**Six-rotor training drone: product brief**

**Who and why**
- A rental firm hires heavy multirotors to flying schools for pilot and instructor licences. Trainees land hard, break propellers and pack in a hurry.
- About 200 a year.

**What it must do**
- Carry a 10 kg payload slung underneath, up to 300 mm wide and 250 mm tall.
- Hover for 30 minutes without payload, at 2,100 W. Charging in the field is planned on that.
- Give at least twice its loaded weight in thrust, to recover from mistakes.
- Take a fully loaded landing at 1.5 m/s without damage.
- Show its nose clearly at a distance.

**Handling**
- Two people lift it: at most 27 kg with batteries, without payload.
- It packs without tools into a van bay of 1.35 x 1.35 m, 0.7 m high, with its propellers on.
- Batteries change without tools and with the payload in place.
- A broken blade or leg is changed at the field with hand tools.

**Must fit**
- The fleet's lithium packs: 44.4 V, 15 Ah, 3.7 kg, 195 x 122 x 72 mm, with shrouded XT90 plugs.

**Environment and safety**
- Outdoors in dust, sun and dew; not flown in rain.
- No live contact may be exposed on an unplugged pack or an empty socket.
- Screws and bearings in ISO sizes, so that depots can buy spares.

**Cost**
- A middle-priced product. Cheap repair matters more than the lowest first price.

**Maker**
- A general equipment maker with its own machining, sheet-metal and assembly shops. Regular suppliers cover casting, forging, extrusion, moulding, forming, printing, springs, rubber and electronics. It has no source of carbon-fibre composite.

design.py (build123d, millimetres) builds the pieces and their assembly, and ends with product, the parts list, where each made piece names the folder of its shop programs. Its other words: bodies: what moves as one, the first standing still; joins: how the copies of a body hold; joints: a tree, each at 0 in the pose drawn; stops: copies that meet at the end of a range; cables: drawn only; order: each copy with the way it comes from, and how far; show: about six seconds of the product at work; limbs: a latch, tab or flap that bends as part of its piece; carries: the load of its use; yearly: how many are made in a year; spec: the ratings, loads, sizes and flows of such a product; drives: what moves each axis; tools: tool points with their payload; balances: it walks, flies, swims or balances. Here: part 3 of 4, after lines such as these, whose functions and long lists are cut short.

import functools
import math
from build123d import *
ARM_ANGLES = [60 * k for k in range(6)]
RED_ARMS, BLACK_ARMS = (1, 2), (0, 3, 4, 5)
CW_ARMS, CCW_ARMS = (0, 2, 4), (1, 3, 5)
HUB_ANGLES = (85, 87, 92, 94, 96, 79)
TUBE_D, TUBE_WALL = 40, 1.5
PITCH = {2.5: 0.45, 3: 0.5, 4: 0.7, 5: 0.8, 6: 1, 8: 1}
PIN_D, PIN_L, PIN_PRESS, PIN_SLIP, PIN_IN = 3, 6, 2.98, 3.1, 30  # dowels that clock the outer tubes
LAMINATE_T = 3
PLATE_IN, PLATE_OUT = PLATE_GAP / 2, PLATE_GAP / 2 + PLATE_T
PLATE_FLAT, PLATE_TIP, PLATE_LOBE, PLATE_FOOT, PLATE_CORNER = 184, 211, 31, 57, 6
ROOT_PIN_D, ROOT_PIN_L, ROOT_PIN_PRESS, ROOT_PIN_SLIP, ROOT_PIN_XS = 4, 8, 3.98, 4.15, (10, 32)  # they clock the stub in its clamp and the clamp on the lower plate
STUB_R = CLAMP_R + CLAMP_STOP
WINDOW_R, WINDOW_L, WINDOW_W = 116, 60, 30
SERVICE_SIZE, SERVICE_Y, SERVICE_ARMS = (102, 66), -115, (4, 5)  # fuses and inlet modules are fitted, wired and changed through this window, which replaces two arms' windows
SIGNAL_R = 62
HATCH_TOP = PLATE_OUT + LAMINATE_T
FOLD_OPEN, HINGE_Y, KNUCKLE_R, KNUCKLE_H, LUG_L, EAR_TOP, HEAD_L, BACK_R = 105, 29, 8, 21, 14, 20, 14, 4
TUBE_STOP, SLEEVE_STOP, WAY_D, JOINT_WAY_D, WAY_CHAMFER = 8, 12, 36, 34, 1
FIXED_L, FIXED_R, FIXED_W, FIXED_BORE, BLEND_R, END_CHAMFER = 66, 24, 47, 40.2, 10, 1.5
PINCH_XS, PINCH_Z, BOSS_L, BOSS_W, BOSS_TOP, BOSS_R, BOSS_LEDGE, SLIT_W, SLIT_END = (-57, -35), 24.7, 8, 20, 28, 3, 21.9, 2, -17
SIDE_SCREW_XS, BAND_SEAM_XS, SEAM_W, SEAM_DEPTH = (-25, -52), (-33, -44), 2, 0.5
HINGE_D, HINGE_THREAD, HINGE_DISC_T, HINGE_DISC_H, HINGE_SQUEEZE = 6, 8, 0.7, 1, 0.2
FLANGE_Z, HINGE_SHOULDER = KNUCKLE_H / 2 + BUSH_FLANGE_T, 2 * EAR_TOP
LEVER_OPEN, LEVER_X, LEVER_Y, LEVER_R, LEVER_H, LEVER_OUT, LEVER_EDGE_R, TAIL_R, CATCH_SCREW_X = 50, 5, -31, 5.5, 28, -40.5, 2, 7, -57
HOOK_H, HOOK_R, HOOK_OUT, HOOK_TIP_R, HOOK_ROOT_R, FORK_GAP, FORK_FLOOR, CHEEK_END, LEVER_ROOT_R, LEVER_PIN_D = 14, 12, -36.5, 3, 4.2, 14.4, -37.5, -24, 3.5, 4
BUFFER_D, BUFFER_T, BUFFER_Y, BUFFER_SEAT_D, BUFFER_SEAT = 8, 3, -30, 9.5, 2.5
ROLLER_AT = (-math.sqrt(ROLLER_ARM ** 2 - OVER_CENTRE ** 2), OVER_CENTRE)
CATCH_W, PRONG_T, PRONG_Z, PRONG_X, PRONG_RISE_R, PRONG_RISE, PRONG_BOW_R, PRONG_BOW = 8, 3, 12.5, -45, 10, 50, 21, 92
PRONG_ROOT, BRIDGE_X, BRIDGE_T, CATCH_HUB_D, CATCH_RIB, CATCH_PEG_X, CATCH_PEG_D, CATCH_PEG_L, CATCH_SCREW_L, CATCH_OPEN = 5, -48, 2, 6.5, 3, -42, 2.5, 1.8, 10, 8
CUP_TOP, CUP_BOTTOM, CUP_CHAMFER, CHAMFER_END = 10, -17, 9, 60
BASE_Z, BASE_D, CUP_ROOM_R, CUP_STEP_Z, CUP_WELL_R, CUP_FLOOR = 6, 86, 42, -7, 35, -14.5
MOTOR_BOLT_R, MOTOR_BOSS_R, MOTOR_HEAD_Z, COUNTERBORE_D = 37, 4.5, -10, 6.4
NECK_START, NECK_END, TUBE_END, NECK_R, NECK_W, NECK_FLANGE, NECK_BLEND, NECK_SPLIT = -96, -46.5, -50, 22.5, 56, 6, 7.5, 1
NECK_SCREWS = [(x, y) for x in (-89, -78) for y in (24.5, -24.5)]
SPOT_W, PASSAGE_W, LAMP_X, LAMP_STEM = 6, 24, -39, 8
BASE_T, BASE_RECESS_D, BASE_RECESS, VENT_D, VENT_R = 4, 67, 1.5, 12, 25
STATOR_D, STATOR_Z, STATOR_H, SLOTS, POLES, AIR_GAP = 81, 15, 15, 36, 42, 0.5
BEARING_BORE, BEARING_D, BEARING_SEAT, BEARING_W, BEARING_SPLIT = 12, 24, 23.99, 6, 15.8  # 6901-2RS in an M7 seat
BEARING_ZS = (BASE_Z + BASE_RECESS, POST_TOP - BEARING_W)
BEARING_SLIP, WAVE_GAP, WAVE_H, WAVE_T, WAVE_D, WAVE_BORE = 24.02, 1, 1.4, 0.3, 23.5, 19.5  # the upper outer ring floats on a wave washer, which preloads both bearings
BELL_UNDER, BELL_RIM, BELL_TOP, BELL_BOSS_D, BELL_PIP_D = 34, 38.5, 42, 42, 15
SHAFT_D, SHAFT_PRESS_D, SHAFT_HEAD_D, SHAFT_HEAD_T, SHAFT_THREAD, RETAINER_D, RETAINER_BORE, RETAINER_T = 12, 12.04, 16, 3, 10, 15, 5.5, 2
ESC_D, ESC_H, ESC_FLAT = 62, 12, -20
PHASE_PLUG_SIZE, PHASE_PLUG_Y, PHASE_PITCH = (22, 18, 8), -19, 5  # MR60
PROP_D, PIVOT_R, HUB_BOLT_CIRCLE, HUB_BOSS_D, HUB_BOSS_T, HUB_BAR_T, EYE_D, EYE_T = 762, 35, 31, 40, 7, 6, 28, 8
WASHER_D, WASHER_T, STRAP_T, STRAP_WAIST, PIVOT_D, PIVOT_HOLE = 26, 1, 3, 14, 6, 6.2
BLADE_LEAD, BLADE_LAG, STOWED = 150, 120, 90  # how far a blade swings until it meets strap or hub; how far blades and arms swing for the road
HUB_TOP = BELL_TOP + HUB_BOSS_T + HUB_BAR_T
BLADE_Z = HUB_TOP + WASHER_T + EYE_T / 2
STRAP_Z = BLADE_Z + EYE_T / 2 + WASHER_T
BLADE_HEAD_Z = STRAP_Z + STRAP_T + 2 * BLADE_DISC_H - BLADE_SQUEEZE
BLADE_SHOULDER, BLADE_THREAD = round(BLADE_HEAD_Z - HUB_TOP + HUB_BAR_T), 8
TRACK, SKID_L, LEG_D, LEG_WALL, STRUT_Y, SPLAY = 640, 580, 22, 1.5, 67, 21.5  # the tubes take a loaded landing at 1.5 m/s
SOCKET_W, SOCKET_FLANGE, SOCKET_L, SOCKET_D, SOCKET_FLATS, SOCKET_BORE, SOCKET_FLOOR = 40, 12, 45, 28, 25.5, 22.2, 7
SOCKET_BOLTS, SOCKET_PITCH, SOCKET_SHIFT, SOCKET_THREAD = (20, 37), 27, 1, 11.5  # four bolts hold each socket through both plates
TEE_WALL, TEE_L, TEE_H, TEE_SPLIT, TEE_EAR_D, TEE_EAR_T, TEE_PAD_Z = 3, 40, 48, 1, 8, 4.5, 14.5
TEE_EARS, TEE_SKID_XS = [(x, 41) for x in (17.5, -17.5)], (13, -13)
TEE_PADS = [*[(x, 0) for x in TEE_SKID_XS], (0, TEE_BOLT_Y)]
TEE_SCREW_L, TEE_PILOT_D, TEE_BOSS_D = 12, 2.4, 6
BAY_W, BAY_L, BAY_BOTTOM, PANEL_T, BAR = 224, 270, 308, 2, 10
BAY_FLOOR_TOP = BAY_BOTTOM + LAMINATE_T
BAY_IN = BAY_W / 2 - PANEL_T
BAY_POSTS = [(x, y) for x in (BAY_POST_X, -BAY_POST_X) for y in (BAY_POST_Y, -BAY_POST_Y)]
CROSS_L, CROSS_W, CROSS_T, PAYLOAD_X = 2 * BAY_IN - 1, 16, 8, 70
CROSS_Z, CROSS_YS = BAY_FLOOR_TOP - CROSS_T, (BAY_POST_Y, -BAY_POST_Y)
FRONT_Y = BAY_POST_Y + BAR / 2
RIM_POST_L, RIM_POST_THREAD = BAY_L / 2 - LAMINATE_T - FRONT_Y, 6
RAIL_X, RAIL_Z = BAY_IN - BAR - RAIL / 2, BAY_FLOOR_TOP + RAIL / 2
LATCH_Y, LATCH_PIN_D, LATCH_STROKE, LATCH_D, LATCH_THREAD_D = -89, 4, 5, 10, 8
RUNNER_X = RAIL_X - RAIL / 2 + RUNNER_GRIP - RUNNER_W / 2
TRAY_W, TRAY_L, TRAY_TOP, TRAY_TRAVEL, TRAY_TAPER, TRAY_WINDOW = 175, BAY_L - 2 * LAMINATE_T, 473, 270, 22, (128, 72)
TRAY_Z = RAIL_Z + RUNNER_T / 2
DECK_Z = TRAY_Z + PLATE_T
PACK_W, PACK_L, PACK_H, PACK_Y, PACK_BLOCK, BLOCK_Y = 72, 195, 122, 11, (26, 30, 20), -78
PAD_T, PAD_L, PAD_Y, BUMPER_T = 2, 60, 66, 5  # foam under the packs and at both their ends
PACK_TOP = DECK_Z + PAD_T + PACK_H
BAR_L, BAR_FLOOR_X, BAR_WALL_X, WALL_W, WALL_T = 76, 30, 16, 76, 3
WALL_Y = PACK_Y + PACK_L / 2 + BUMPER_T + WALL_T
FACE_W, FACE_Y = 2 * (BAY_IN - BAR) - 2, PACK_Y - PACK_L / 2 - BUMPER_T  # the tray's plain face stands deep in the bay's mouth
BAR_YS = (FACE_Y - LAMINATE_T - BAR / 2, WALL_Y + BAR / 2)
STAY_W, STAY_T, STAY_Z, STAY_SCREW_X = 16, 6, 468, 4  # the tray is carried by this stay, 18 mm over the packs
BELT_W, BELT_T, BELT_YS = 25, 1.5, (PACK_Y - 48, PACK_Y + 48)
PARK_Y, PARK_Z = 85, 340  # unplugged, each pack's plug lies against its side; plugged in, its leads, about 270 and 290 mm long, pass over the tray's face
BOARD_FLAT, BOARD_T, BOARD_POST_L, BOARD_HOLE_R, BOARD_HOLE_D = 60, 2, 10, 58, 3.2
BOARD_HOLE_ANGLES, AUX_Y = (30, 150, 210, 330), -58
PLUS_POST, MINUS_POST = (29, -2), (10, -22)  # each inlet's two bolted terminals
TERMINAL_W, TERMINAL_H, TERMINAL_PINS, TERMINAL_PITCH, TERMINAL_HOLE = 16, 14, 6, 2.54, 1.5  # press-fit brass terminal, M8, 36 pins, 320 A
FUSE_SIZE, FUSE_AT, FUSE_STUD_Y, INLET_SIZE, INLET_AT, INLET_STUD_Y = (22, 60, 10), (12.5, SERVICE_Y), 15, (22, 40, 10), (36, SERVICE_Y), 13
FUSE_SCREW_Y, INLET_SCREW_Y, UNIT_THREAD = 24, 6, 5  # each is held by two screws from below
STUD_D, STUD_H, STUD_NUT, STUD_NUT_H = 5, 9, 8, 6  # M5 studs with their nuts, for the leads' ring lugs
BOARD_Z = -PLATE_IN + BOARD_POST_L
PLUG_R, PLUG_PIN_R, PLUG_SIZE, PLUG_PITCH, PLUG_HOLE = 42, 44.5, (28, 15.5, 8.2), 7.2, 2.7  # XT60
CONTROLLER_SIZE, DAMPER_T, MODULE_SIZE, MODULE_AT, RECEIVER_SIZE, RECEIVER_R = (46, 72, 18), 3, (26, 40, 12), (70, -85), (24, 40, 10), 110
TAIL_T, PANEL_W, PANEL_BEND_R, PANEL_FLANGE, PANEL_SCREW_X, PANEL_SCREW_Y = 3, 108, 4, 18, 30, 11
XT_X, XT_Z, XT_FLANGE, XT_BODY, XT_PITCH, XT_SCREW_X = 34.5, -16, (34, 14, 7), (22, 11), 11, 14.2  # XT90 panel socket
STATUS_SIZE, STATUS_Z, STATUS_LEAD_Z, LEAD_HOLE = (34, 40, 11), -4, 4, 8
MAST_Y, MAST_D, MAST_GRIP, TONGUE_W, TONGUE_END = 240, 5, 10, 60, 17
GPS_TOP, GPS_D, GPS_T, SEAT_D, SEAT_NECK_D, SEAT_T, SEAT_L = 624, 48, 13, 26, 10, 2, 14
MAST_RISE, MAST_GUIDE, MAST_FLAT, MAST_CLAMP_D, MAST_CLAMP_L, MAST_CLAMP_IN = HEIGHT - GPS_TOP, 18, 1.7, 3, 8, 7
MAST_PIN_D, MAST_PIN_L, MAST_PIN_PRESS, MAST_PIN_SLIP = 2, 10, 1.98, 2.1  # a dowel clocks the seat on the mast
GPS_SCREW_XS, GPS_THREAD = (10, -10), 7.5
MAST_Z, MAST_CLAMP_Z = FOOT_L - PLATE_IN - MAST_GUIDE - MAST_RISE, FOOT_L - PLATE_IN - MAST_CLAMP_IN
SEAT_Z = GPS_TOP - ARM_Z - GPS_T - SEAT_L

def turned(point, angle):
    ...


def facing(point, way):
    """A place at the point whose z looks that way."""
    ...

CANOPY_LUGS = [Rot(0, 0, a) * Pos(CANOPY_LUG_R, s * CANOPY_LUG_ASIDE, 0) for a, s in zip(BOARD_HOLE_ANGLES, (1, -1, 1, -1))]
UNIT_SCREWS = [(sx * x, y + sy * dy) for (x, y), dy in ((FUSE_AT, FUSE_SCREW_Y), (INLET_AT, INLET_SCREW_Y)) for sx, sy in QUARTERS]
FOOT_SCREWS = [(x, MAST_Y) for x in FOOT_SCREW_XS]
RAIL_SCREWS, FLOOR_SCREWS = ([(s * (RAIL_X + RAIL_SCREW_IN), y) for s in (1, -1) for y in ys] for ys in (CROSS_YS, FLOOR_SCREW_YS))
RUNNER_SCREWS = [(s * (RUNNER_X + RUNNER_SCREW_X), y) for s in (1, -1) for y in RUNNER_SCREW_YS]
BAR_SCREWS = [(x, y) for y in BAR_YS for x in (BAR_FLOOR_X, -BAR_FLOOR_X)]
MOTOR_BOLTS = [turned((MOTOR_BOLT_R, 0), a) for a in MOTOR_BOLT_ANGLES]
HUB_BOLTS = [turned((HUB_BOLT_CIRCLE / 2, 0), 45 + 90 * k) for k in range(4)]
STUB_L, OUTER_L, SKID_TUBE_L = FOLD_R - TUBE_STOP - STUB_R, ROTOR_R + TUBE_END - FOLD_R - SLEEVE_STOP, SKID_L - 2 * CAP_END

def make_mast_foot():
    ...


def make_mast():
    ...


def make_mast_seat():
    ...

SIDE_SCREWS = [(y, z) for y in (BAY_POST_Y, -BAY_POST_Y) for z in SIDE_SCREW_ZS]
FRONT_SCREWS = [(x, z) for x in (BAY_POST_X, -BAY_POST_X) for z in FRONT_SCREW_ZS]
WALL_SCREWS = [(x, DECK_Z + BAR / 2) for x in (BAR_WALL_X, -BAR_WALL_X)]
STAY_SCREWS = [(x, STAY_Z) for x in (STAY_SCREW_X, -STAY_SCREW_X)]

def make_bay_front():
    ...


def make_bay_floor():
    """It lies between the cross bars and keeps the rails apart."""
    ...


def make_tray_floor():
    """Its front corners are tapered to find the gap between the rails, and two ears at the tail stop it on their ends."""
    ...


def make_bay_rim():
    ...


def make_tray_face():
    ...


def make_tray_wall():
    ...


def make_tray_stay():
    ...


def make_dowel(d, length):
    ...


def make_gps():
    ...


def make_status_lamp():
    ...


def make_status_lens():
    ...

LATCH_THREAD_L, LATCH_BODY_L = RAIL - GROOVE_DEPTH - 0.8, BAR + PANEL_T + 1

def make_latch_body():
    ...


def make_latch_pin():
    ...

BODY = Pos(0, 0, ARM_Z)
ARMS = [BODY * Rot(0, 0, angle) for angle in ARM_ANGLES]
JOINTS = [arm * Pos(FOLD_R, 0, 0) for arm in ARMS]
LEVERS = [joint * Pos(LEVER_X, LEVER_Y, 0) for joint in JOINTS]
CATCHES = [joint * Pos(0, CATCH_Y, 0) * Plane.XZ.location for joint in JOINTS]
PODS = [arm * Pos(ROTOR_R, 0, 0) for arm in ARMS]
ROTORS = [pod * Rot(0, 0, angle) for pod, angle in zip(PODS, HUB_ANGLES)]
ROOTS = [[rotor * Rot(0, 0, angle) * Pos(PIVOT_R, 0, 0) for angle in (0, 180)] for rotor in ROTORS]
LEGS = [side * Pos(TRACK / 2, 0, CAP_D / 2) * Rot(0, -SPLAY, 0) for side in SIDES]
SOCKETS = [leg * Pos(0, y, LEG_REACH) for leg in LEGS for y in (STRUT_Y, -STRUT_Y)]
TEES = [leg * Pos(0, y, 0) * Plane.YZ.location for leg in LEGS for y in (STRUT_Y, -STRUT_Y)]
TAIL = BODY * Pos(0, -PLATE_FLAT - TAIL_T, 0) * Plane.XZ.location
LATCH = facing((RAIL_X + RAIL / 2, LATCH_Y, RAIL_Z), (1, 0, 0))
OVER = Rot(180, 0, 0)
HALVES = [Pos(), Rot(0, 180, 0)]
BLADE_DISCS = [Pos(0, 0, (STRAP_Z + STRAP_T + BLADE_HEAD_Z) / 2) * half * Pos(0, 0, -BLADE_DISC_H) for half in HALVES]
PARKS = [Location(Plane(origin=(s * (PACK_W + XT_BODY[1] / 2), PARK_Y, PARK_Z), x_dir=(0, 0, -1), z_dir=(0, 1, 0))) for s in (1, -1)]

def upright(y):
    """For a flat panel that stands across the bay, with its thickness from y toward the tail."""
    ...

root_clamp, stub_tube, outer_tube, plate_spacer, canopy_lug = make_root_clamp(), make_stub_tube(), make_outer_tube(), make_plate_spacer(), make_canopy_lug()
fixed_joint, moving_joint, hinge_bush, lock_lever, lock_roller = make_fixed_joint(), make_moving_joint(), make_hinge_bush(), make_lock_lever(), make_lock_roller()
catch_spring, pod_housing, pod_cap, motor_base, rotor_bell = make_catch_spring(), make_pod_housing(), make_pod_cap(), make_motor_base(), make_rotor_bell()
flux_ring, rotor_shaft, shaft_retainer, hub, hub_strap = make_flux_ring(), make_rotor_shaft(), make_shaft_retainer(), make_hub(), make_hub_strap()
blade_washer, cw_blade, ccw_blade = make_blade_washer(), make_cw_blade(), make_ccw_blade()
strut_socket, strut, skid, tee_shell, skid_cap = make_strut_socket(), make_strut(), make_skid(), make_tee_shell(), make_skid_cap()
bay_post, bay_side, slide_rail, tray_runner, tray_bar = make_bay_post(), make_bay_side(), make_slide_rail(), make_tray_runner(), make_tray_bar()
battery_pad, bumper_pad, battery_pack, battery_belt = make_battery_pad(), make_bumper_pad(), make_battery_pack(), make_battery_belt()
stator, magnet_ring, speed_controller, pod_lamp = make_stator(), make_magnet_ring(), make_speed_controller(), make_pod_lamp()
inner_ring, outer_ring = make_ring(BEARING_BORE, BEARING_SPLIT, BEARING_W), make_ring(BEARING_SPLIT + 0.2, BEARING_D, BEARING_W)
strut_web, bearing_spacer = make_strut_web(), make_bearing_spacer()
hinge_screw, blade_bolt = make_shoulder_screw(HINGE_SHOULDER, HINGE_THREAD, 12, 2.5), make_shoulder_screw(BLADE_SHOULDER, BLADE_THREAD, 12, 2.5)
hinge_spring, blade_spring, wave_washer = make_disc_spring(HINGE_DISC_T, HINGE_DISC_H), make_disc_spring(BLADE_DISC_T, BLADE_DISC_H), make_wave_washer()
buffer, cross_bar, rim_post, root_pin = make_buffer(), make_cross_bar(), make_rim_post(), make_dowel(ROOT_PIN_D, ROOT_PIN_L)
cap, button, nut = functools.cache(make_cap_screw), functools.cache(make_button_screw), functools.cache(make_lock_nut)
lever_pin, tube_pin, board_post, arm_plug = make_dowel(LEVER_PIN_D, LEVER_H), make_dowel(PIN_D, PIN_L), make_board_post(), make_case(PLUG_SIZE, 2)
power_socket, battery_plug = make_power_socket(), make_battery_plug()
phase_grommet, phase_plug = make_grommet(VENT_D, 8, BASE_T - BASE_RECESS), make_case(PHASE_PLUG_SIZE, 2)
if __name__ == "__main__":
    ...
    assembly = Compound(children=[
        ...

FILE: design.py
        *[BODY * Pos(x, y, -PLATE_OUT) * OVER * button(3, 6) for x, y in UNIT_SCREWS],  # Holder screw
        *[TAIL * Pos(x + dx, XT_Z, XT_FLANGE[2] - 2) * cap(2.5, 8) for x in (XT_X, -XT_X) for dx in (XT_SCREW_X, -XT_SCREW_X)],  # Socket screw
        TAIL * Pos(0, STATUS_Z, 0) * make_status_lamp(),  # Status lamp-1
        TAIL * Pos(0, STATUS_Z, 0) * make_status_lens(),  # Status lens-1
        BODY * Pos(0, MAST_Y, -PLATE_IN) * make_mast_foot(),  # Mast foot-1
        *[BODY * Pos(x, y, -PLATE_OUT) * OVER * button(3, 8) for x, y in FOOT_SCREWS],  # Mast screw
        BODY * facing((0, MAST_Y + MAST_FLAT + MAST_CLAMP_L, MAST_CLAMP_Z), (0, 1, 0)) * cap(MAST_CLAMP_D, MAST_CLAMP_L),  # Mast clamp screw-1
        BODY * Pos(0, MAST_Y, MAST_Z) * make_mast(),  # Mast-1
        BODY * Pos(0, MAST_Y, SEAT_Z) * make_mast_seat(),  # Mast seat-1
        Pos(0, MAST_Y, GPS_TOP - GPS_T) * make_gps(),  # Satellite receiver-1
        BODY * facing((0, MAST_Y - MAST_PIN_L / 2, SEAT_Z + MAST_GRIP / 2), (0, 1, 0)) * make_dowel(MAST_PIN_D, MAST_PIN_L),  # Mast pin-1
        *[Pos(x, MAST_Y, GPS_TOP - GPS_T - SEAT_T) * OVER * cap(2.5, 8) for x in GPS_SCREW_XS],  # Receiver screw
        *[arm * Pos(STUB_R, 0, 0) * stub_tube for arm in ARMS],  # Stub tube
        *[joint * fixed_joint for joint in JOINTS],  # Fixed joint
        *[joint * facing((x, -BOSS_W / 2, z), (0, -1, 0)) * cap(3, BOSS_W) for joint in JOINTS for x in PINCH_XS for z in (PINCH_Z, -PINCH_Z)],  # Pinch screw
        *[joint * facing((x, FIXED_W / 2, 0), (0, 1, 0)) * button(4, 6) for joint in JOINTS for x in SIDE_SCREW_XS],  # Locating screw
        *[joint * facing((0, HINGE_Y, s * KNUCKLE_H / 2), (0, 0, s)) * hinge_bush for joint in JOINTS for s in (1, -1)],  # Hinge bush
        *[joint * moving_joint for joint in JOINTS],  # Moving joint
        *[joint * Pos(0, HINGE_Y, FLANGE_Z) * hinge_spring for joint in JOINTS],  # Hinge spring
        *[joint * Pos(0, HINGE_Y, EAR_TOP) * hinge_screw for joint in JOINTS],  # Hinge screw
        *[joint * Pos(0, HINGE_Y, -EAR_TOP) * OVER * nut(5) for joint in JOINTS],  # Hinge nut

        *[joint * facing((-BUFFER_SEAT, BUFFER_Y, 0), (1, 0, 0)) * buffer for joint in JOINTS],  # Lock buffer
        *[lever * lock_lever for lever in LEVERS],  # Lock lever
        *[lever * Pos(x, y, -LEVER_H / 2) * lever_pin for lever in LEVERS for x, y in ((0, 0), ROLLER_AT)],  # Lever pin
        *[lever * Pos(*ROLLER_AT) * lock_roller for lever in LEVERS],  # Lock roller
        *[place * catch_spring for place in CATCHES],  # Catch spring
        *[joint * facing((CATCH_SCREW_X, LEVER_OUT, 0), (0, -1, 0)) * button(3, CATCH_SCREW_L) for joint in JOINTS],  # Catch screw
        *[JOINTS[k] * Pos(SLEEVE_STOP, 0, 0) * outer_tube for k in BLACK_ARMS],  # Outer tube
        *[JOINTS[k] * Pos(SLEEVE_STOP, 0, 0) * outer_tube for k in RED_ARMS],  # Nose tube
        *[place * tube_pin for joint, pod in zip(JOINTS, PODS) for place in (joint * Pos(SLEEVE_STOP + PIN_IN, 0, TUBE_WALL - TUBE_D / 2 - PIN_L), pod * Pos(TUBE_END - PIN_IN, 0, -NECK_R))],  # Tube pin
        *[pod * pod_housing for pod in PODS],  # Pod housing
        *[pod * pod_cap for pod in PODS],  # Pod cap
        *[pod * Pos(x, y, NECK_FLANGE - 1) * cap(3, 12) for pod in PODS for x, y in NECK_SCREWS],  # Cap screw
        *[pod * Pos(0, 0, CUP_FLOOR) * speed_controller for pod in PODS],  # Speed controller
        *[pod * Pos(0, PHASE_PLUG_Y, CUP_FLOOR + ESC_H) * phase_plug for pod in PODS],  # Phase plug
        *[pod * Pos(LAMP_X, 0, CUP_BOTTOM) * pod_lamp for pod in PODS],  # Pod lamp
        *[pod * motor_base for pod in PODS],  # Motor base
        *[pod * Pos(x, y, MOTOR_HEAD_Z) * OVER * cap(3, 20) for pod in PODS for x, y in MOTOR_BOLTS],  # Motor screw
        *[pod * Pos(VENT_R, 0, BASE_Z + BASE_RECESS) * phase_grommet for pod in PODS],  # Phase grommet
        *[pod * stator for pod in PODS],  # Stator
        *[pod * Pos(0, 0, z) * outer_ring for pod in PODS for z in BEARING_ZS],  # Bearing outer ring
        *[pod * Pos(0, 0, BEARING_ZS[1] - WAVE_GAP / 2) * wave_washer for pod in PODS],  # Wave washer
        *[rotor * Pos(0, 0, z) * inner_ring for rotor in ROTORS for z in BEARING_ZS],  # Bearing inner ring
        *[rotor * Pos(0, 0, BEARING_ZS[0] + BEARING_W) * bearing_spacer for rotor in ROTORS],  # Bearing spacer
        *[rotor * rotor_shaft for rotor in ROTORS],  # Rotor shaft
        *[rotor * Pos(0, 0, BEARING_ZS[0] - RETAINER_T) * shaft_retainer for rotor in ROTORS],  # Shaft retainer
        *[rotor * Pos(0, 0, BEARING_ZS[0] - RETAINER_T) * OVER * button(5, 10) for rotor in ROTORS],  # Shaft screw
        *[rotor * rotor_bell for rotor in ROTORS],  # Rotor bell
        *[rotor * flux_ring for rotor in ROTORS],  # Flux ring
        *[rotor * magnet_ring for rotor in ROTORS],  # Magnet ring
        *[rotor * Pos(0, 0, BELL_TOP) * hub for rotor in ROTORS],  # Hub
        *[rotor * Pos(x, y, HUB_TOP) * button(4, 20) for rotor in ROTORS for x, y in HUB_BOLTS],  # Hub screw
        *[root * Pos(0, 0, z) * blade_washer for roots in ROOTS for root in roots for z in (HUB_TOP, STRAP_Z - WASHER_T)],  # Blade washer
        *[root * Pos(0, 0, BLADE_Z) * cw_blade for k in CW_ARMS for root in ROOTS[k]],  # Clockwise blade
        *[root * Pos(0, 0, BLADE_Z) * ccw_blade for k in CCW_ARMS for root in ROOTS[k]],  # Anticlockwise blade
        *[rotor * Pos(0, 0, STRAP_Z) * hub_strap for rotor in ROTORS],  # Hub strap
        *[root * place * blade_spring for roots in ROOTS for root in roots for place in BLADE_DISCS],  # Blade spring
        *[root * Pos(0, 0, BLADE_HEAD_Z) * blade_bolt for roots in ROOTS for root in roots],  # Blade bolt
        *[root * Pos(0, 0, HUB_TOP - HUB_BAR_T) * OVER * nut(5) for roots in ROOTS for root in roots],  # Blade nut
        *[socket * strut_socket for socket in SOCKETS],  # Strut socket
        *[socket * Pos(0, 0, -SOCKET_FLOOR) * Rot(0, 90, 0) * strut for socket in SOCKETS],  # Strut
        *[socket * facing((0, s * SOCKET_FLATS / 2, -w), (0, s, 0)) * button(3, 30) for socket, s in zip(SOCKETS, (1, -1, 1, -1)) for w in SOCKET_BOLTS],  # Strut bolt
        *[socket * facing((0, s * SOCKET_FLATS / 2, -w), (0, s, 0)) * nut(3) for socket, s in zip(SOCKETS, (-1, 1, -1, 1)) for w in SOCKET_BOLTS],  # Strut nut
        *[leg * Plane.YZ.location * Pos(-SKID_TUBE_L / 2, 0, 0) * skid for leg in LEGS],  # Skid
        *[tee * half * tee_shell for tee in TEES for half in HALVES],  # Tee shell
        *[tee * half * Pos(*TEE_EARS[1], TEE_EAR_T) * button(3, TEE_SCREW_L) for tee in TEES for half in HALVES],  # Tee screw
        *[tee * Pos(x, y, TEE_PAD_Z) * button(3, 35) for tee in TEES for x, y in TEE_PADS],  # Skid bolt
        *[tee * HALVES[1] * Pos(x, y, TEE_PAD_Z) * nut(3) for tee in TEES for x, y in TEE_PADS],  # Skid nut
        *[leg * facing((0, s * SKID_L / 2, 0), (0, -s, 0)) * skid_cap for leg in LEGS for s in (1, -1)],  # Skid cap
        *[Pos(x, y, BAY_FLOOR_TOP) * bay_post for x, y in BAY_POSTS],  # Bay post
        *[Pos(0, y, CROSS_Z + CROSS_T / 2) * cross_bar for y in CROSS_YS],  # Cross bar
        *[Pos(x, y, CROSS_Z) * OVER * button(4, 16) for x, y in BAY_POSTS],  # Floor screw
        Pos(0, 0, BAY_FLOOR_TOP - PANEL_T) * make_bay_floor(),  # Bay floor-1
        *[Pos(x, y, BAY_FLOOR_TOP - PANEL_T) * OVER * button(3, 8) for x, y in FLOOR_SCREWS],  # Floor panel screw
        *[Pos(0, 0, RAIL_Z) * half * Pos(RAIL_X, 0, 0) * slide_rail for half in HALVES],  # Slide rail
        *[Pos(x, y, CROSS_Z) * OVER * button(3, 16) for x, y in RAIL_SCREWS],  # Rail screw
        *[Pos(x, 0, 0) * Plane.YZ.location * bay_side for x in (BAY_IN, -BAY_W / 2)],  # Bay side
        *[facing((s * BAY_W / 2, y, z), (s, 0, 0)) * button(3, 8) for s in (1, -1) for y, z in SIDE_SCREWS],  # Side screw
        upright(FRONT_Y + PANEL_T) * make_bay_front(),  # Bay front-1
        *[facing((x, FRONT_Y + PANEL_T, z), (0, 1, 0)) * button(3, 8) for x, z in FRONT_SCREWS],  # Front screw
        *[upright(-FRONT_Y) * Pos(x, z) * rim_post for x, z in FRONT_SCREWS],  # Rim post
        upright(LAMINATE_T - BAY_L / 2) * make_bay_rim(),  # Bay rim-1
        *[upright(-BAY_L / 2) * Pos(x, z) * button(3, 8) for x, z in FRONT_SCREWS],  # Rim screw
        LATCH * make_latch_body(),  # Latch body-1
        LATCH * make_latch_pin(),  # Latch pin-1
        Pos(0, 0, TRAY_Z) * make_tray_floor(),  # Tray floor-1
        *[Pos(0, 0, RAIL_Z) * half * Pos(RUNNER_X, 0, 0) * tray_runner for half in HALVES],  # Tray runner
        *[Pos(x, y, DECK_Z) * button(3, 10) for x, y in RUNNER_SCREWS],  # Runner screw
        *[Pos(0, y, DECK_Z + BAR / 2) * tray_bar for y in BAR_YS],  # Tray bar
        *[Pos(x, y, TRAY_Z) * OVER * button(3, 10) for x, y in BAR_SCREWS],  # Bar screw
        upright(FACE_Y) * make_tray_face(),  # Tray face-1
        upright(WALL_Y) * make_tray_wall(),  # Tray wall-1
        *[facing((x, y, z), (0, s, 0)) * button(3, 10) for y, s in ((FACE_Y, 1), (WALL_Y - WALL_T, -1)) for x, z in WALL_SCREWS],  # Wall screw
        upright(WALL_Y - WALL_T) * Pos(0, STAY_Z, 0) * make_tray_stay(),  # Tray stay-1
        *[facing((x, y, z), (0, s, 0)) * button(3, 10) for y, s in ((FACE_Y - LAMINATE_T, -1), (WALL_Y, 1)) for x, z in STAY_SCREWS],  # Stay screw
        *[Pos(0, PACK_Y + y, DECK_Z) * battery_pad for y in (PAD_Y, -PAD_Y)],  # Battery pad
        *[upright(y) * bumper_pad for y in (WALL_Y - WALL_T, FACE_Y + BUMPER_T)],  # Bumper pad
        *[Pos(x, PACK_Y, DECK_Z + PAD_T) * battery_pack for x in (PACK_W / 2, -PACK_W / 2)],  # Battery pack
        *[Pos(0, y, TRAY_Z) * battery_belt for y in BELT_YS],  # Battery belt
        *[place * battery_plug for place in PARKS],  # Battery plug
    ])


# ---------------------------------------------------------------- product
SIX = range(len(ARM_ANGLES))
ABOVE, BELOW, AHEAD, BEHIND = [0, 0, 1], [0, 0, -1], [0, 1, 0], [0, -1, 0]


def one(name, k=0):
    return f"{name}-{k + 1}"


def some(name, count, group=0):
    """The copies of one arm, leg or set, where each has so many."""
    return [one(name, group * count + i) for i in range(count)]


def at(place, *point):
    return [round(v, 3) for v in (place * Pos(*point)).position]


def way(place, *direction):
    return [round(v, 6) for v in (place * Pos(*direction)).position - place.position]


def outer_tube_of(k):
    return one("Nose tube", RED_ARMS.index(k)) if k in RED_ARMS else one("Outer tube", BLACK_ARMS.index(k))


def blades_of(k):
    return some("Clockwise blade", 2, CW_ARMS.index(k)) if k in CW_ARMS else some("Anticlockwise blade", 2, CCW_ARMS.index(k))


def made(folder, material, finish, **more):
    return {"folder": folder, "material": material, "finish": finish, **more}


def bought(name, finish=None, grams=None, **more):
    return {"bought": name, **({"finish": finish} if finish else {}), **({"grams": grams} if grams else {}), **more}


def thread(d, start, end, male=False):
    return {"male": male, "d": d, "pitch": PITCH[d], "from": list(start), "to": list(end)}


def plastic_screw(length):
    return bought(f"thread-forming screw for plastics 3 x {length}", BRIGHT, 0.7, material="stainless steel 304", threads=[{**thread(3, (0, 0, 0), (0, 0, -length), True), "pitch": -1.34}])


def base_threads(y):
    return [thread(3, (0, s * y, 0), (0, s * y, UNIT_THREAD)) for s in (1, -1)]


def put(copies, source=None, travel=60, **more):
    return {"put": [copies] if isinstance(copies, str) else copies, **({"from": source, "travel": travel} if source else {}), **more}


ALU, HARD_ALU, SHEET, LAMINATE, STAINLESS, NYLON = "aluminium 6061-T6", "aluminium 7075-T6", "aluminium 5052-H32", "phenolic laminate", "stainless steel 303", "PA6-GF30"
BLACK, CARBON, BRIGHT, DARK = "#1c1c1f anodised", "#18181a plastic", "stainless steel", "blackened steel"
MOTOR, PLUNGER, STATUS = "frameless outrunner motor 81 x 15, 100 rpm/V, 36 slots, 42 poles, 50 V 60 A", "spring indexing plunger M8x1, 4 mm pin", "status lamp module 5 V 1 W"
PACK = "lithium polymer battery 12S 44.4 V 15 Ah 15C with protection and thermistor, 8 AWG leads and an anti-spark XT90-S plug"
ESC = "potted speed controller 12S 80 A with a keyed MR60 motor plug"

pieces = {
    "Lower plate": made("lower_plate", HARD_ALU, BLACK),
    "Upper plate": made("upper_plate", HARD_ALU, BLACK),
    "Root clamp": made("root_clamp", ALU, BLACK),
    "Strut web": made("strut_web", ALU, BLACK),
    "Plate spacer": made("plate_spacer", ALU, BLACK),
    "Controller plate": made("controller_plate", LAMINATE, CARBON),
    "Canopy": made("canopy", "ASA", "white plastic"),
    "Canopy lug": made("canopy_lug", ALU, BLACK),
    "Distribution board": made("distribution_board", "FR4", "green"),
    "Damping pad": made("damping_pad", "foam", "dark grey foam"),
    "Socket panel": made("socket_panel", SHEET, BLACK),
    "Mast foot": made("mast_foot", ALU, BLACK),
    "Mast": made("mast", HARD_ALU, BLACK),
    "Mast seat": made("mast_seat", ALU, BLACK),
    "Stub tube": made("stub_tube", ALU, BLACK),
    "Outer tube": made("outer_tube", ALU, BLACK),
    "Nose tube": made("outer_tube", ALU, "#f0281e anodised"),
    "Fixed joint": made("fixed_joint", HARD_ALU, BLACK),
    "Moving joint": made("moving_joint", ALU, BLACK),
    "Hinge bush": made("hinge_bush", "phosphor bronze", "bronze"),
    "Lock lever": made("lock_lever", ALU, BLACK),
    "Lock roller": made("lock_roller", "stainless steel 420", BRIGHT),
    "Catch spring": made("catch_spring", "acetal (POM)", "black plastic"),
    "Pod housing": made("pod_housing", ALU, BLACK),
    "Pod cap": made("pod_cap", ALU, BLACK),
    "Motor base": made("motor_base", ALU, BLACK),
    "Rotor bell": made("rotor_bell", ALU, BLACK),
    "Flux ring": made("flux_ring", "mild steel S235", "#1c1c1f paint"),
    "Rotor shaft": made("rotor_shaft", STAINLESS, BRIGHT),
    "Bearing spacer": made("bearing_spacer", ALU, "aluminium"),
    "Shaft retainer": made("shaft_retainer", STAINLESS, BRIGHT),
    "Hub": made("hub", ALU, BLACK),
    "Hub strap": made("hub_strap", ALU, BLACK),
    "Blade washer": made("blade_washer", "acetal (POM)", "black plastic"),
    "Clockwise blade": made("cw_blade", NYLON, "#303034 plastic"),
    "Anticlockwise blade": made("ccw_blade", NYLON, "#303034 plastic"),
    "Strut socket": made("strut_socket", ALU, BLACK),
    "Strut": made("strut", HARD_ALU, BLACK),
    "Skid": made("skid", HARD_ALU, BLACK),
    "Tee shell": made("tee_shell", NYLON, "black plastic"),
    "Skid cap": made("skid_cap", "rubber EPDM", "black rubber"),
    "Bay post": made("bay_post", ALU, BLACK),
    "Cross bar": made("cross_bar", ALU, BLACK),
    "Bay floor": made("bay_floor", LAMINATE, CARBON),
    "Bay side": made("bay_side", LAMINATE, CARBON),
    "Bay front": made("bay_front", LAMINATE, CARBON),
    "Bay rim": made("bay_rim", LAMINATE, CARBON),
    "Slide rail": made("slide_rail", ALU, BLACK),
    "Tray floor": made("tray_floor", HARD_ALU, BLACK),
    "Tray face": made("tray_face", LAMINATE, CARBON),
    "Tray wall": made("tray_wall", SHEET, BLACK),
    "Tray stay": made("tray_stay", ALU, BLACK),
    "Tray runner": made("tray_runner", "acetal (POM)", "black plastic"),
    "Tray bar": made("tray_bar", ALU, BLACK),
    "Battery pad": made("battery_pad", "foam", "dark grey foam"),
    "Bumper pad": made("bumper_pad", "foam", "dark grey foam"),
    "Clamp bolt": bought("ISO4762 M4x12", DARK),
    "Root screw": bought("ISO7380 M4x8", DARK),
    "Web bolt": bought("ISO4762 M4x60", DARK),
    "Spacer screw": bought("ISO7380 M3x8", BRIGHT),
    "Hatch screw": bought("ISO7380 M3x12", BRIGHT),
    "Plate screw": bought("ISO4762 M4x10", BRIGHT),
    "Mast screw": bought("ISO7380 M3x8", DARK),
    "Mast clamp screw": bought(f"ISO4762 M{MAST_CLAMP_D}x{MAST_CLAMP_L}", DARK),
    "Holder screw": bought("ISO7380 M3x6", BRIGHT),
    "Canopy screw": bought("ISO7380 M3x10", DARK),
    "Board post screw": bought("ISO7380 M3x6", BRIGHT),
    "Board screw": bought("ISO7380 M3x6", BRIGHT),
    "Panel screw": bought("ISO7380 M3x6", BRIGHT),
    "Socket screw": bought("ISO4762 M2.5x8", DARK),
    "Receiver screw": bought("ISO4762 M2.5x8", DARK),
    "Pinch screw": bought(f"ISO4762 M3x{BOSS_W}", DARK),
    "Locating screw": bought("ISO7380 M4x6", BRIGHT),
    "Hinge nut": bought("ISO7040 M5", DARK),
    "Catch screw": plastic_screw(CATCH_SCREW_L),
    "Cap screw": bought("ISO4762 M3x12", BRIGHT),
    "Motor screw": bought("ISO4762 M3x20", DARK),
    "Shaft screw": bought("ISO7380 M5x10", BRIGHT),
    "Hub screw": bought("ISO7380 M4x20", BRIGHT),
    "Blade nut": bought("ISO7040 M5", DARK),
    "Strut bolt": bought("ISO7380 M3x30", BRIGHT),
    "Strut nut": bought("ISO10511 M3", DARK),
    "Tee screw": plastic_screw(TEE_SCREW_L),
    "Skid bolt": bought("ISO7380 M3x35", BRIGHT),
    "Skid nut": bought("ISO10511 M3", DARK),
    "Floor screw": bought("ISO7380 M4x16", DARK),
    "Floor panel screw": bought("ISO7380 M3x8", BRIGHT),
    "Rail screw": bought("ISO7380 M3x16", BRIGHT),
    "Side screw": bought("ISO7380 M3x8", BRIGHT),
    "Front screw": bought("ISO7380 M3x8", BRIGHT),
    "Rim screw": bought("ISO7380 M3x8", DARK),
    "Runner screw": bought("ISO7380 M3x10", DARK),
    "Bar screw": bought("ISO7380 M3x10", BRIGHT),
    "Wall screw": bought("ISO7380 M3x10", DARK),
    "Stay screw": bought("ISO7380 M3x10", DARK),
    "Lever pin": bought(f"hardened dowel pin ISO 8734, {LEVER_PIN_D} m6 x {LEVER_H}", BRIGHT, 2.7, material="stainless steel 420"),
    "Tube pin": bought(f"ISO2338 {PIN_D}x{PIN_L}", BRIGHT),
    "Root pin": bought(f"ISO2338 {ROOT_PIN_D}x{ROOT_PIN_L}", BRIGHT),
    "Mast pin": bought(f"ISO2338 {MAST_PIN_D}x{MAST_PIN_L}", BRIGHT),
    "Bearing inner ring": bought("BEARING 6901"),
    "Bearing outer ring": bought("BEARING 6901"),
    "Hinge screw": bought(f"low-head shoulder screw 6 x {HINGE_SHOULDER}, M5, class 12.9, zinc plated", "zinc steel", 12, material="alloy steel 42CrMo4",
                          threads=[thread(5, (0, 0, -HINGE_SHOULDER), (0, 0, -HINGE_SHOULDER - HINGE_THREAD), True)]),
    "Blade bolt": bought(f"low-head shoulder screw 6 x {BLADE_SHOULDER}, M5", DARK, 8, material="alloy steel 42CrMo4",
                         threads=[thread(5, (0, 0, -BLADE_SHOULDER), (0, 0, -BLADE_SHOULDER - BLADE_THREAD), True)]),
    "Hinge spring": bought("disc spring DIN 2093 A 12.5, 660 N", DARK, 0.5, material="stainless spring steel 301", flexible=True),
    "Blade spring": bought("disc spring DIN 2093 C 12.5, 150 N", DARK, 0.25, material="stainless spring steel 301", flexible=True),
    "Wave washer": bought("wave spring washer for a 24 mm bearing, 40 N", DARK, 0.3, material="stainless spring steel 301", flexible=True),
    "Board post": bought(f"brass hexagon spacer M3 x {BOARD_POST_L}", "brass", 1.6, material="brass C360", threads=[thread(3, (0, 0, 0), (0, 0, BOARD_POST_L))]),
    "Rim post": bought(f"black nylon hexagon spacer M3 x {RIM_POST_L:.0f}, male and female", "black plastic", 0.4, material="PA6",
                       threads=[thread(3, (0, 0, 0), (0, 0, -RIM_POST_THREAD), True), thread(3, (0, 0, RIM_POST_L), (0, 0, RIM_POST_L - RIM_POST_THREAD))]),
    "Lock buffer": bought(f"self-adhesive rubber buffer {BUFFER_D} x {BUFFER_T}, 90 Shore A", "black rubber", 0.2, material="rubber EPDM"),
    "Phase grommet": bought("silicone grommet for a 12 mm hole", "black rubber", 0.5, material="silicone"),
    "Stator": bought(MOTOR, "copper", 330),
    "Magnet ring": bought(MOTOR, "nickel", 38),
    "Speed controller": bought(ESC, "black plastic", 70),
    "Phase plug": bought(ESC, "#f2b01e plastic", 6),
    "Pod lamp": bought("LED navigation lamp 12 V 1 W", "clear", 3),
    "Arm plug": bought("XT60 board socket with its plug, 60 A", "#f2b01e plastic", 12),
    "Power socket": bought("XT90 panel socket, 90 A, 180 A for 10 s, with 8 AWG pigtails and M5 ring lugs", "#f5a214 plastic", 14),
    "Flight controller": bought("flight controller 5 V 3 W with gyroscopes, accelerometers and barometer", "dark grey paint", 85),
    "Power module": bought("power module 12S to 5 V 3 A, fused", "black plastic", 28),
    "Radio receiver": bought("radio receiver 2.4 GHz 5 V", "black plastic", 15),
    "Satellite receiver": bought("satellite receiver and compass 5 V", "black plastic", 32, threads=[thread(2.5, (x, 0, 0), (x, 0, GPS_THREAD)) for x in GPS_SCREW_XS]),
    "Status lamp": bought(STATUS, "black plastic", 12),
    "Status lens": bought(STATUS, "#b9bfcc plastic", 1),
    "Latch body": bought(PLUNGER, BRIGHT, 7, material="stainless steel 304", threads=[thread(8, (0, 0, 0), (0, 0, -LATCH_THREAD_L), True)]),
    "Latch pin": bought(PLUNGER, BRIGHT, 8, material="stainless steel 304"),
    "Battery pack": bought(PACK, "#222226 plastic", 3700),
    "Battery plug": bought(PACK, "#f5a214 plastic", 9),
    "Main fuse": bought("holder with two M5 studs and a bolt-down fuse 175 A 58 V", "black plastic", 40, threads=base_threads(FUSE_SCREW_Y)),
    "Inlet module": bought("high-side MOSFET battery switch with Hall current sensor, 10 kohm bleed resistor and two M5 studs, 100 V, 200 A both ways, leakage below 1 mA", "black plastic", 30, threads=base_threads(INLET_SCREW_Y)),
    "Battery belt": bought("hook-and-loop battery strap 25 mm", "black fabric", 15, material="fabric"),
}

bodies = {"frame": ["Lower plate-1"], "latch": ["Latch pin-1"], "mast": ["Mast-1", "Mast seat-1", "Mast pin-1", "Satellite receiver-1", *some("Receiver screw", 2)],
          "tray": ["Tray floor-1", "Tray face-1", "Tray wall-1", "Tray stay-1", *some("Bumper pad", 2), *some("Tray runner", 2), *some("Runner screw", 6), *some("Tray bar", 2), *some("Bar screw", 4),
                   *some("Wall screw", 4), *some("Battery pad", 2), *some("Stay screw", 4), *some("Battery pack", 2), *some("Battery plug", 2), *some("Battery belt", 2)]}
joins = [["Damping pad-1", "Controller plate-1", "glue"], ["Flight controller-1", "Damping pad-1", "glue"], ["Power module-1", "Upper plate-1", "glue"],
         ["Radio receiver-1", "Upper plate-1", "glue"], ["Status lamp-1", "Socket panel-1", "glue"], ["Mast seat-1", "Mast-1", "glue"], ["Mast pin-1", "Mast seat-1", "press"],
         *[[lug, "Canopy-1", "glue"] for lug in some("Canopy lug", len(CANOPY_LUGS))],
         *[[one("Skid cap", i), one("Skid", i // 2), "press"] for i in range(4)],
         *[[one("Tee shell", i), one("Strut", i // 2), "clamp"] for i in range(8)],
         *[[pad, "Tray floor-1", "glue"] for pad in some("Battery pad", 2)], ["Bumper pad-1", "Tray wall-1", "glue"], ["Bumper pad-2", "Tray face-1", "glue"],
         *[[belt, held, "tie"] for belt in some("Battery belt", 2) for held in ("Tray floor-1", *some("Battery pack", 2))]]
joints = [{"name": "latch", "type": "slide", "on": "frame", "moves": "latch", "at": at(LATCH, 0, 0, 0), "axis": [1, 0, 0], "range": [0, LATCH_STROKE], "holds_by": ["Latch pin-1", "Latch body-1"]},
          {"name": "battery", "type": "slide", "on": "frame", "moves": "tray", "at": [0, 0, RAIL_Z], "axis": BEHIND, "range": [0, TRAY_TRAVEL], "comes_out": True,
           "after": {"latch": LATCH_STROKE}, "holds_by": ["Latch pin-1", "Tray runner-1"]},
          {"name": "mast", "type": "slide", "on": "frame", "moves": "mast", "at": at(BODY, 0, MAST_Y, MAST_CLAMP_Z), "axis": ABOVE, "range": [0, MAST_RISE], "holds_by": ["Mast clamp screw-1", "Mast-1"]}]
stops = [{"joint": "battery", "at": 0, "between": ["Tray floor-1", "Slide rail-1"]}, *[{"joint": "latch", "at": end, "between": ["Latch pin-1", "Latch body-1"]} for end in (0, LATCH_STROKE)],
         *[{"joint": "mast", "at": end, "between": ["Mast-1", "Mast clamp screw-1"]} for end in (0, MAST_RISE)]]
drives, limbs = [], []


def parked(k):
    """The rotor's turn that sets its hub across the arm."""
    return (HUB_ANGLES[k] - STOWED) * (1 if k in CW_ARMS else -1)


def squeezed(k):
    """Both prongs of the catch."""
    return {f"prong {k + 1}{side}": CATCH_OPEN for side in "ab"}


def stowed(k):
    """Both blades laid back along the arm."""
    return {f"blade {k + 1}a": STOWED, f"blade {k + 1}b": -STOWED}

for k in SIX:
    n, ahead, of = k + 1, (k + 1) % len(SIX) + 1, lambda name: one(name, k)
    bodies[f"arm {n}"] = [*map(of, ("Moving joint", "Hinge screw", "Hinge nut", "Hinge spring", "Pod housing", "Pod cap", "Speed controller", "Phase plug", "Pod lamp", "Motor base",
                                    "Phase grommet", "Wave washer", "Stator")), outer_tube_of(k), *some("Tube pin", 2, k), *some("Cap screw", 4, k), *some("Motor screw", 4, k), *some("Bearing outer ring", 2, k)]
    bodies[f"lever {n}"] = [*map(of, ("Lock lever", "Lock roller", "Catch spring", "Catch screw")), *some("Lever pin", 2, k)]
    bodies[f"rotor {n}"] = [*map(of, ("Rotor bell", "Rotor shaft", "Bearing spacer", "Shaft retainer", "Shaft screw", "Flux ring", "Magnet ring", "Hub", "Hub strap")),
                            *some("Bearing inner ring", 2, k), *some("Hub screw", 4, k), *some("Blade washer", 4, k), *some("Blade spring", 4, k), *some("Blade bolt", 2, k), *some("Blade nut", 2, k)]
    joins += [[of("Arm plug"), "Distribution board-1", "solder"], [of("Fixed joint"), of("Stub tube"), "clamp"], [outer_tube_of(k), of("Moving joint"), "glue"],
              [of("Root clamp"), of("Stub tube"), "clamp"], *[[pin, of("Root clamp"), "press"] for pin in some("Root pin", 2, k)],
              *[[bush, of("Fixed joint"), "glue"] for bush in some("Hinge bush", 2, k)], *[[pin, of("Lock lever"), "press"] for pin in some("Lever pin", 2, k)],
              *[[pin, of(held), "press"] for pin, held in zip(some("Tube pin", 2, k), ("Moving joint", "Pod housing"))],
              [of("Pod cap"), outer_tube_of(k), "clamp"], [of("Pod housing"), outer_tube_of(k), "clamp"],
              [of("Speed controller"), of("Pod housing"), "glue"], [of("Pod lamp"), of("Pod housing"), "glue"], [of("Stator"), of("Motor base"), "glue"],
              [of("Lock buffer"), of("Fixed joint"), "glue"], [of("Phase grommet"), of("Motor base"), "snap"], [of("Shaft screw"), of("Rotor shaft"), "glue"], *[[screw, of("Rotor bell"), "glue"] for screw in some("Hub screw", 4, k)],
              [one("Bearing outer ring", 2 * k), of("Motor base"), "press"],
              [of("Rotor shaft"), of("Rotor bell"), "press"], [of("Flux ring"), of("Rotor bell"), "glue"], [of("Magnet ring"), of("Flux ring"), "glue"]]
    # All arms swing to a right angle first, and then home; open, they are held by their locks, and folded, by their hinges' sprung friction.
    joints += [{"name": f"fold {n}", "type": "hinge", "on": "frame", "moves": f"arm {n}", "at": at(JOINTS[k], 0, HINGE_Y, 0), "axis": ABOVE, "range": [0, FOLD_OPEN],
                "after": {**{name: angle for j in SIX for name, angle in {f"rotor {j + 1}": parked(j), **stowed(j)}.items()}, f"lever {n}": LEVER_OPEN, f"fold {ahead}": STOWED},
                "holds_by": [of("Lock roller"), of("Fixed joint")]},
               {"name": f"lever {n}", "type": "hinge", "on": f"arm {n}", "moves": f"lever {n}", "at": at(LEVERS[k], 0, 0, 0), "axis": ABOVE, "range": [0, LEVER_OPEN],
                "after": squeezed(k), "holds_by": [of("Catch spring"), of("Fixed joint")]},
               {"name": f"rotor {n}", "type": "hinge", "on": f"arm {n}", "moves": f"rotor {n}", "at": at(PODS[k], 0, 0, STATOR_Z), "axis": BELOW if k in CW_ARMS else ABOVE}]
    for side, blade, root, washer in zip("ab", blades_of(k), ROOTS[k], some("Blade washer", 4, k)[1::2]):
        bodies[f"blade {n}{side}"] = [blade]
        joints.append({"name": f"blade {n}{side}", "type": "hinge", "on": f"rotor {n}", "moves": f"blade {n}{side}", "at": at(root, 0, 0, BLADE_Z), "axis": ABOVE,
                       "range": [-BLADE_LEAD, BLADE_LAG] if k in CW_ARMS else [-BLADE_LAG, BLADE_LEAD], "holds_by": [washer, blade]})
    stops += [*[{"joint": f"fold {n}", "at": end, "between": [of("Moving joint"), of("Fixed joint")]} for end in (0, FOLD_OPEN)],
              {"joint": f"lever {n}", "at": 0, "between": [of("Lock roller"), of("Fixed joint")]}, {"joint": f"lever {n}", "at": LEVER_OPEN, "between": [of("Lock lever"), of("Moving joint")]}]
    for name, s in zip(squeezed(k), (1, -1)):
        low, high = sorted((s * PRONG_ROOT, s * BOSS_TOP))
        limbs.append({"name": name, "of": of("Catch spring"), "box": [[2 * BRIDGE_X, low, -1], [CHEEK_END, high, CATCH_W + 1]], "at": at(CATCHES[k], BRIDGE_X, s * PRONG_ROOT, CATCH_W / 2),
                      "axis": way(CATCHES[k], 0, 0, s), "range": [0, CATCH_OPEN]})
    drives.append({"joint": f"rotor {n}", "by": [of("Stator"), of("Magnet ring")], "rated": 2.5, "peak": 5.5, "speed": 4200 * 6, "brake": False})


def cable(d, finish, *stations):
    """Stations are (body, place, point, direction), the last two in that place."""
    return {"d": d, "finish": finish, "through": [[body, at(place, *point), way(place, *direction)] for body, place, point, direction in stations]}


# Main rail: two 12S packs in parallel, 44.4 V (50.4 V full); 57 A in hover, 96 A with the payload, and 348 A for seconds with all six motors at full thrust.
#   Each pack plugs into its own tail socket and gives half: 48 A in loaded hover, 174 A at the peak. Its 8 AWG minus lead runs through a 175 A fuse, and its plus lead through an inlet module,
#   to bolted terminals on the distribution board. The module's MOSFETs are switched fully on before the motors can be armed, and stay on until they are disarmed; they then conduct both ways,
#   so that the packs take the motors' braking current and hold the rail under 52 V. Switched off, they pass current from pack to rail only, and a resistor drains their leakage to the rail's minus, which keeps an empty socket's pins dead;
#   the flight controller switches on only packs within 0.5 V of the rail, so that none charges the other, and holds each inlet to 90 A after ten seconds. On one pack the aircraft still hovers without its payload; with it, the 96 A are more than the 90 A held after ten seconds, so it must land at once.
#   Each socket comes with its two pigtails soldered on; their ring lugs go through the cut-out ahead of it, and are bolted to the studs under the service window.
# Each motor, 58 A at full thrust: 80 A speed controller in its pod, on two 12 AWG leads from an XT60 plug and a signal lead from the flight controller; the stator's three sleeved
#   tails, of 3.3 mm2, end in a keyed plug on the controller, with 100 mm of slack to plug it before the motor is set down; a 12 V lead feeds the pod's lamp. The motors have no brake and no encoder.
# 5 V rail, 3 A: the power module, fed from the board through 2 A, supplies the flight controller, and through it the radio receiver, the satellite receiver, the inlets' sensors and the status lamp.
MAIN_D, ARM_LEAD_D, SIGNAL_D, PHASE_D = 6.3, 4.2, 2.5, 3
LEAD_R, SLACK_START, SLACK_R, SLACK_PITCH, SLACK_TURNS = 9, 185, 14, 60, 2
RED, BLACK_LEAD, GREY = "red rubber", "black rubber", "grey rubber"
X, Y, Z, NX, NY, NZ, WORLD = (1, 0, 0), (0, 1, 0), (0, 0, 1), (-1, 0, 0), (0, -1, 0), (0, 0, -1), Pos()
BOARD_TOP, CONTROLLER_Z = BOARD_Z + BOARD_T, HATCH_TOP + DAMPER_T + CONTROLLER_SIZE[2] / 2
MODULE_Z, XT_BACK, LUG_Z, MAIN_BEND = PLATE_OUT + MODULE_SIZE[2] / 2, -PLATE_FLAT - TAIL_T + 14, BOARD_TOP + TERMINAL_H, 20
cables = []
for s in (1, -1):
    for pole, colour in ((1, RED), (-1, BLACK_LEAD)):
        x, y, z = s * (PACK_W + XT_BODY[1] / 2), PACK_Y + BLOCK_Y + pole * XT_PITCH / 2, PACK_TOP + PACK_BLOCK[2] / 2
        bend, low = MAIN_BEND + (1 - pole) * XT_PITCH / 2, PARK_Z + pole * XT_PITCH / 2
        cables.append(cable(MAIN_D, colour, *[("tray", WORLD, point, heading) for point, heading in (
            ((s * (PACK_W + PACK_BLOCK[0]) / 2, y, z), (s, 0, 0)), ((x - s * MAIN_BEND, y, z), (s, 0, 0)), ((x, y, z - MAIN_BEND), NZ), ((x, y, low + bend), NZ), ((x, y + bend, low), Y), ((x, PARK_Y, low), Y))]))
    run = lambda d, colour, *points: cable(d, colour, *[("frame", BODY, (s * x, y, z), (s * u, v, w)) for (x, y, z), (u, v, w) in points])
    fuse_in, fuse_out = [(FUSE_AT[0], FUSE_AT[1] + end * FUSE_STUD_Y, FUSE_SIZE[2] + STUD_NUT_H - PLATE_IN) for end in (-1, 1)]
    inlet_in, inlet_out = [(INLET_AT[0], INLET_AT[1] + end * INLET_STUD_Y, INLET_SIZE[2] + STUD_NUT_H - PLATE_IN) for end in (-1, 1)]
    cables += [run(MAIN_D, BLACK_LEAD, ((XT_X - XT_PITCH / 2, XT_BACK, XT_Z), Y), (fuse_in, Y)), run(MAIN_D, BLACK_LEAD, (fuse_out, Y), ((*MINUS_POST, LUG_Z), Y)),
               run(MAIN_D, RED, ((XT_X + XT_PITCH / 2, XT_BACK, XT_Z), Y), (inlet_in, Y)),
               run(MAIN_D, RED, (inlet_out, Y), ((21, -62, LUG_Z + 5), Y), ((*PLUS_POST, LUG_Z), Y)),
               run(SIGNAL_D, GREY, ((*INLET_AT, INLET_SIZE[2] - PLATE_IN), Z), ((*INLET_AT, 2), Z), ((26, -98, 16), (-0.6, 0.8, 0)), ((16, -74, 16), Y), ((16, -60, 29), Z), ((16, -CONTROLLER_SIZE[1] / 2, 42), Y))]
cables += [cable(4, GREY, ("frame", BODY, (0, AUX_Y, BOARD_TOP), Z), ("frame", BODY, (0, AUX_Y, 18), Z), ("frame", BODY, (0, AUX_Y - 13, MODULE_Z), NY), ("frame", BODY, (14, MODULE_AT[1], MODULE_Z), X),
                 ("frame", BODY, (MODULE_AT[0] - MODULE_SIZE[0] / 2, MODULE_AT[1], MODULE_Z), X)),
           cable(PHASE_D, GREY, ("frame", BODY, (MODULE_AT[0] - 6, MODULE_AT[1] + MODULE_SIZE[1] / 2, MODULE_Z + 2), Y), ("frame", BODY, (CONTROLLER_SIZE[0] / 2, -27, 36), NX)),
           cable(SIGNAL_D, GREY, ("frame", BODY, (7, RECEIVER_R - RECEIVER_SIZE[1] / 2, 31), NY), ("frame", BODY, (7, CONTROLLER_SIZE[1] / 2, 36), NY)),
           cable(SIGNAL_D, GREY, ("frame", BODY, (0, -PLATE_FLAT - TAIL_T, STATUS_LEAD_Z), Y), ("frame", BODY, (0, SERVICE_Y - 16, STATUS_LEAD_Z), Y), ("frame", BODY, (0, SERVICE_Y, PLATE_IN), Z),
                 ("frame", BODY, (0, SERVICE_Y + 18, 42), Y), ("frame", BODY, (0, -CONTROLLER_SIZE[1] / 2, 42), Y)),
           cable(PHASE_D, BLACK_LEAD, ("mast", WORLD, (-14, MAST_Y - 12, GPS_TOP - GPS_T), NZ), ("mast", BODY, (-13, MAST_Y - 11, 82), (0.2, 0.1, -1)), ("mast", BODY, (-2, MAST_Y - 6, 52), (0, -0.4, -1)),
                 ("mast", BODY, (-2, MAST_Y - 18, 40), NY), ("frame", BODY, (-14, MAST_Y - 24, 56), NX), ("frame", BODY, (-36, MAST_Y - 20, 36), NZ), ("frame", BODY, (-34, MAST_Y - 16, 0), NZ),
                 ("frame", BODY, (-20, MAST_Y - 34, 2 - PLATE_IN), NY), ("frame", BODY, (0, 115, 2 - PLATE_IN), NY),
                 ("frame", BODY, (0, SIGNAL_R, PLATE_OUT), Z), ("frame", BODY, (0, CONTROLLER_SIZE[1] / 2, CONTROLLER_Z), NY))]


def arm_run(k, phase, pod_y, pod_z):
    """A lead from the arm's root to its pod. Its loose turns in the stub are the slack that the fold draws out."""
    y, z = turned((LEAD_R, 0), phase)
    slope = 2 * math.pi * SLACK_R / SLACK_PITCH
    coil = [("frame", ARMS[k], (SLACK_START + SLACK_PITCH * i / 4, *turned((SLACK_R, 0), phase + 90 * i)), tuple(Vector(1, *turned((0, slope), phase + 90 * i)).normalized()))
            for i in range(1, 4 * SLACK_TURNS)]
    return [*[("frame", ARMS[k], (r, y, z), X) for r in (WINDOW_R, STUB_R)], *coil, ("frame", JOINTS[k], (-45, y, z), X), (f"arm {k + 1}", JOINTS[k], (45, y, z), X),
            *[(f"arm {k + 1}", PODS[k], (x, pod_y, pod_z), X) for x in (NECK_START, ESC_FLAT)]]


for k in SIX:
    arm, body, pod = ARMS[k], f"arm {k + 1}", PODS[k]
    for s, colour in ((1, RED), (-1, BLACK_LEAD)):
        cables.append(cable(ARM_LEAD_D, colour, ("frame", arm, (PLUG_R + PLUG_SIZE[0], s * PLUG_PITCH / 2, BOARD_TOP + PLUG_SIZE[2] / 2), X), *arm_run(k, s * 45 - 90, s * 7.5, -6)))
    start = CONTROLLER_SIZE[0] / 2 if k % 3 == 0 else CONTROLLER_SIZE[1] / 2 / math.sin(math.radians(60)) - 1
    cables.append(cable(SIGNAL_D, GREY, ("frame", arm, (start, 0, CONTROLLER_Z + 2), X), ("frame", arm, (SIGNAL_R - 11, 0, CONTROLLER_Z + 2), X), ("frame", arm, (SIGNAL_R, 0, PLATE_OUT + 3), NZ),
                        ("frame", arm, (SIGNAL_R, 0, PLATE_IN - 2), NZ), ("frame", arm, (SIGNAL_R + 16, 4, 6), X), *arm_run(k, 45, 0, -4)))
    for lane, angle in ((-1, 150), (0, 270), (1, 30)):
        r, deck = VENT_R + lane * (PHASE_D + 0.5), CUP_FLOOR + ESC_H
        cables.append(cable(PHASE_D, BLACK_LEAD, (body, pod, (-PHASE_PLUG_SIZE[0] / 2, PHASE_PLUG_Y - lane * PHASE_PITCH, deck + PHASE_PLUG_SIZE[2] / 2), NX),
                            *[(body, pod * Rot(0, 0, turn), (r, 0, deck + 0.6 * PHASE_D), NY) for turn in (172, 105, 28)],
                            *[(body, pod * Pos(VENT_R, 0, 0), turned((0.6 * PHASE_D, 0, z), angle), Z) for z in (BASE_Z + BASE_T, STATOR_Z)]))
    cables.append(cable(2, GREY, (body, pod, (ESC_FLAT, 0, -12), NX), (body, pod, (LAMP_X + LAMP_STEM / 2, 0, -12), NX)))


def group(name, *steps):
    return {"group": name, "steps": list(steps)}


def arm_steps(k):
    """The motor, the pod and the outer arm are built aside, pinned to the stub and locked."""
    of, n = lambda name: one(name, k), k + 1
    out, side, inward = (way(ARMS[k], *d) for d in (X, Y, NX))
    rings = list(zip(some("Bearing outer ring", 2, k), some("Bearing inner ring", 2, k)))
    return [group(f"bell {n}", put(of("Rotor bell")), put(of("Rotor shaft"), ABOVE), put(of("Flux ring"), BELOW), put(of("Magnet ring"), BELOW)),
            group(f"motor {n}", put(of("Motor base")), put(list(rings[0]), BELOW), put(of("Bearing spacer"), ABOVE), put(of("Wave washer"), ABOVE), put(list(rings[1]), ABOVE),
                  put(of("Phase grommet"), ABOVE), put(of("Stator"), ABOVE), put(f"@bell {n}", ABOVE), put(of("Shaft retainer"), BELOW), put(of("Shaft screw"), BELOW)),
            group(f"outer arm {n}", put(of("Pod housing")), put(one("Tube pin", 2 * k + 1), BELOW), put(of("Pod lamp"), BELOW), put([of("Speed controller"), of("Phase plug")], ABOVE),
                  put(f"@motor {n}", ABOVE), put(some("Motor screw", 4, k), BELOW), put(outer_tube_of(k), ABOVE), put(of("Pod cap"), ABOVE), put(some("Cap screw", 4, k), ABOVE),
                  put(of("Moving joint"), inward, 80), put(one("Tube pin", 2 * k), BELOW), put(of("Hinge spring"), side)),
            put(f"@outer arm {n}", out), put(of("Hinge screw"), ABOVE), put(of("Hinge nut"), BELOW),
            group(f"lock {n}", put(of("Lock lever")), put(of("Lock roller"), side), put(one("Lever pin", 2 * k + 1), ABOVE)),
            put(f"@lock {n}", way(ARMS[k], *NY), turn={"at": at(LEVERS[k], 0, 0, 0), "axis": ABOVE, "angle": LEVER_OPEN - 10}), put(one("Lever pin", 2 * k), ABOVE),
            put(of("Catch spring"), path=[way(ARMS[k], 0, CATCH_PEG_L, 0), way(ARMS[k], -40, 0, 0), way(ARMS[k], 0, -40, 0)]), put(of("Catch screw"), way(ARMS[k], *NY))]
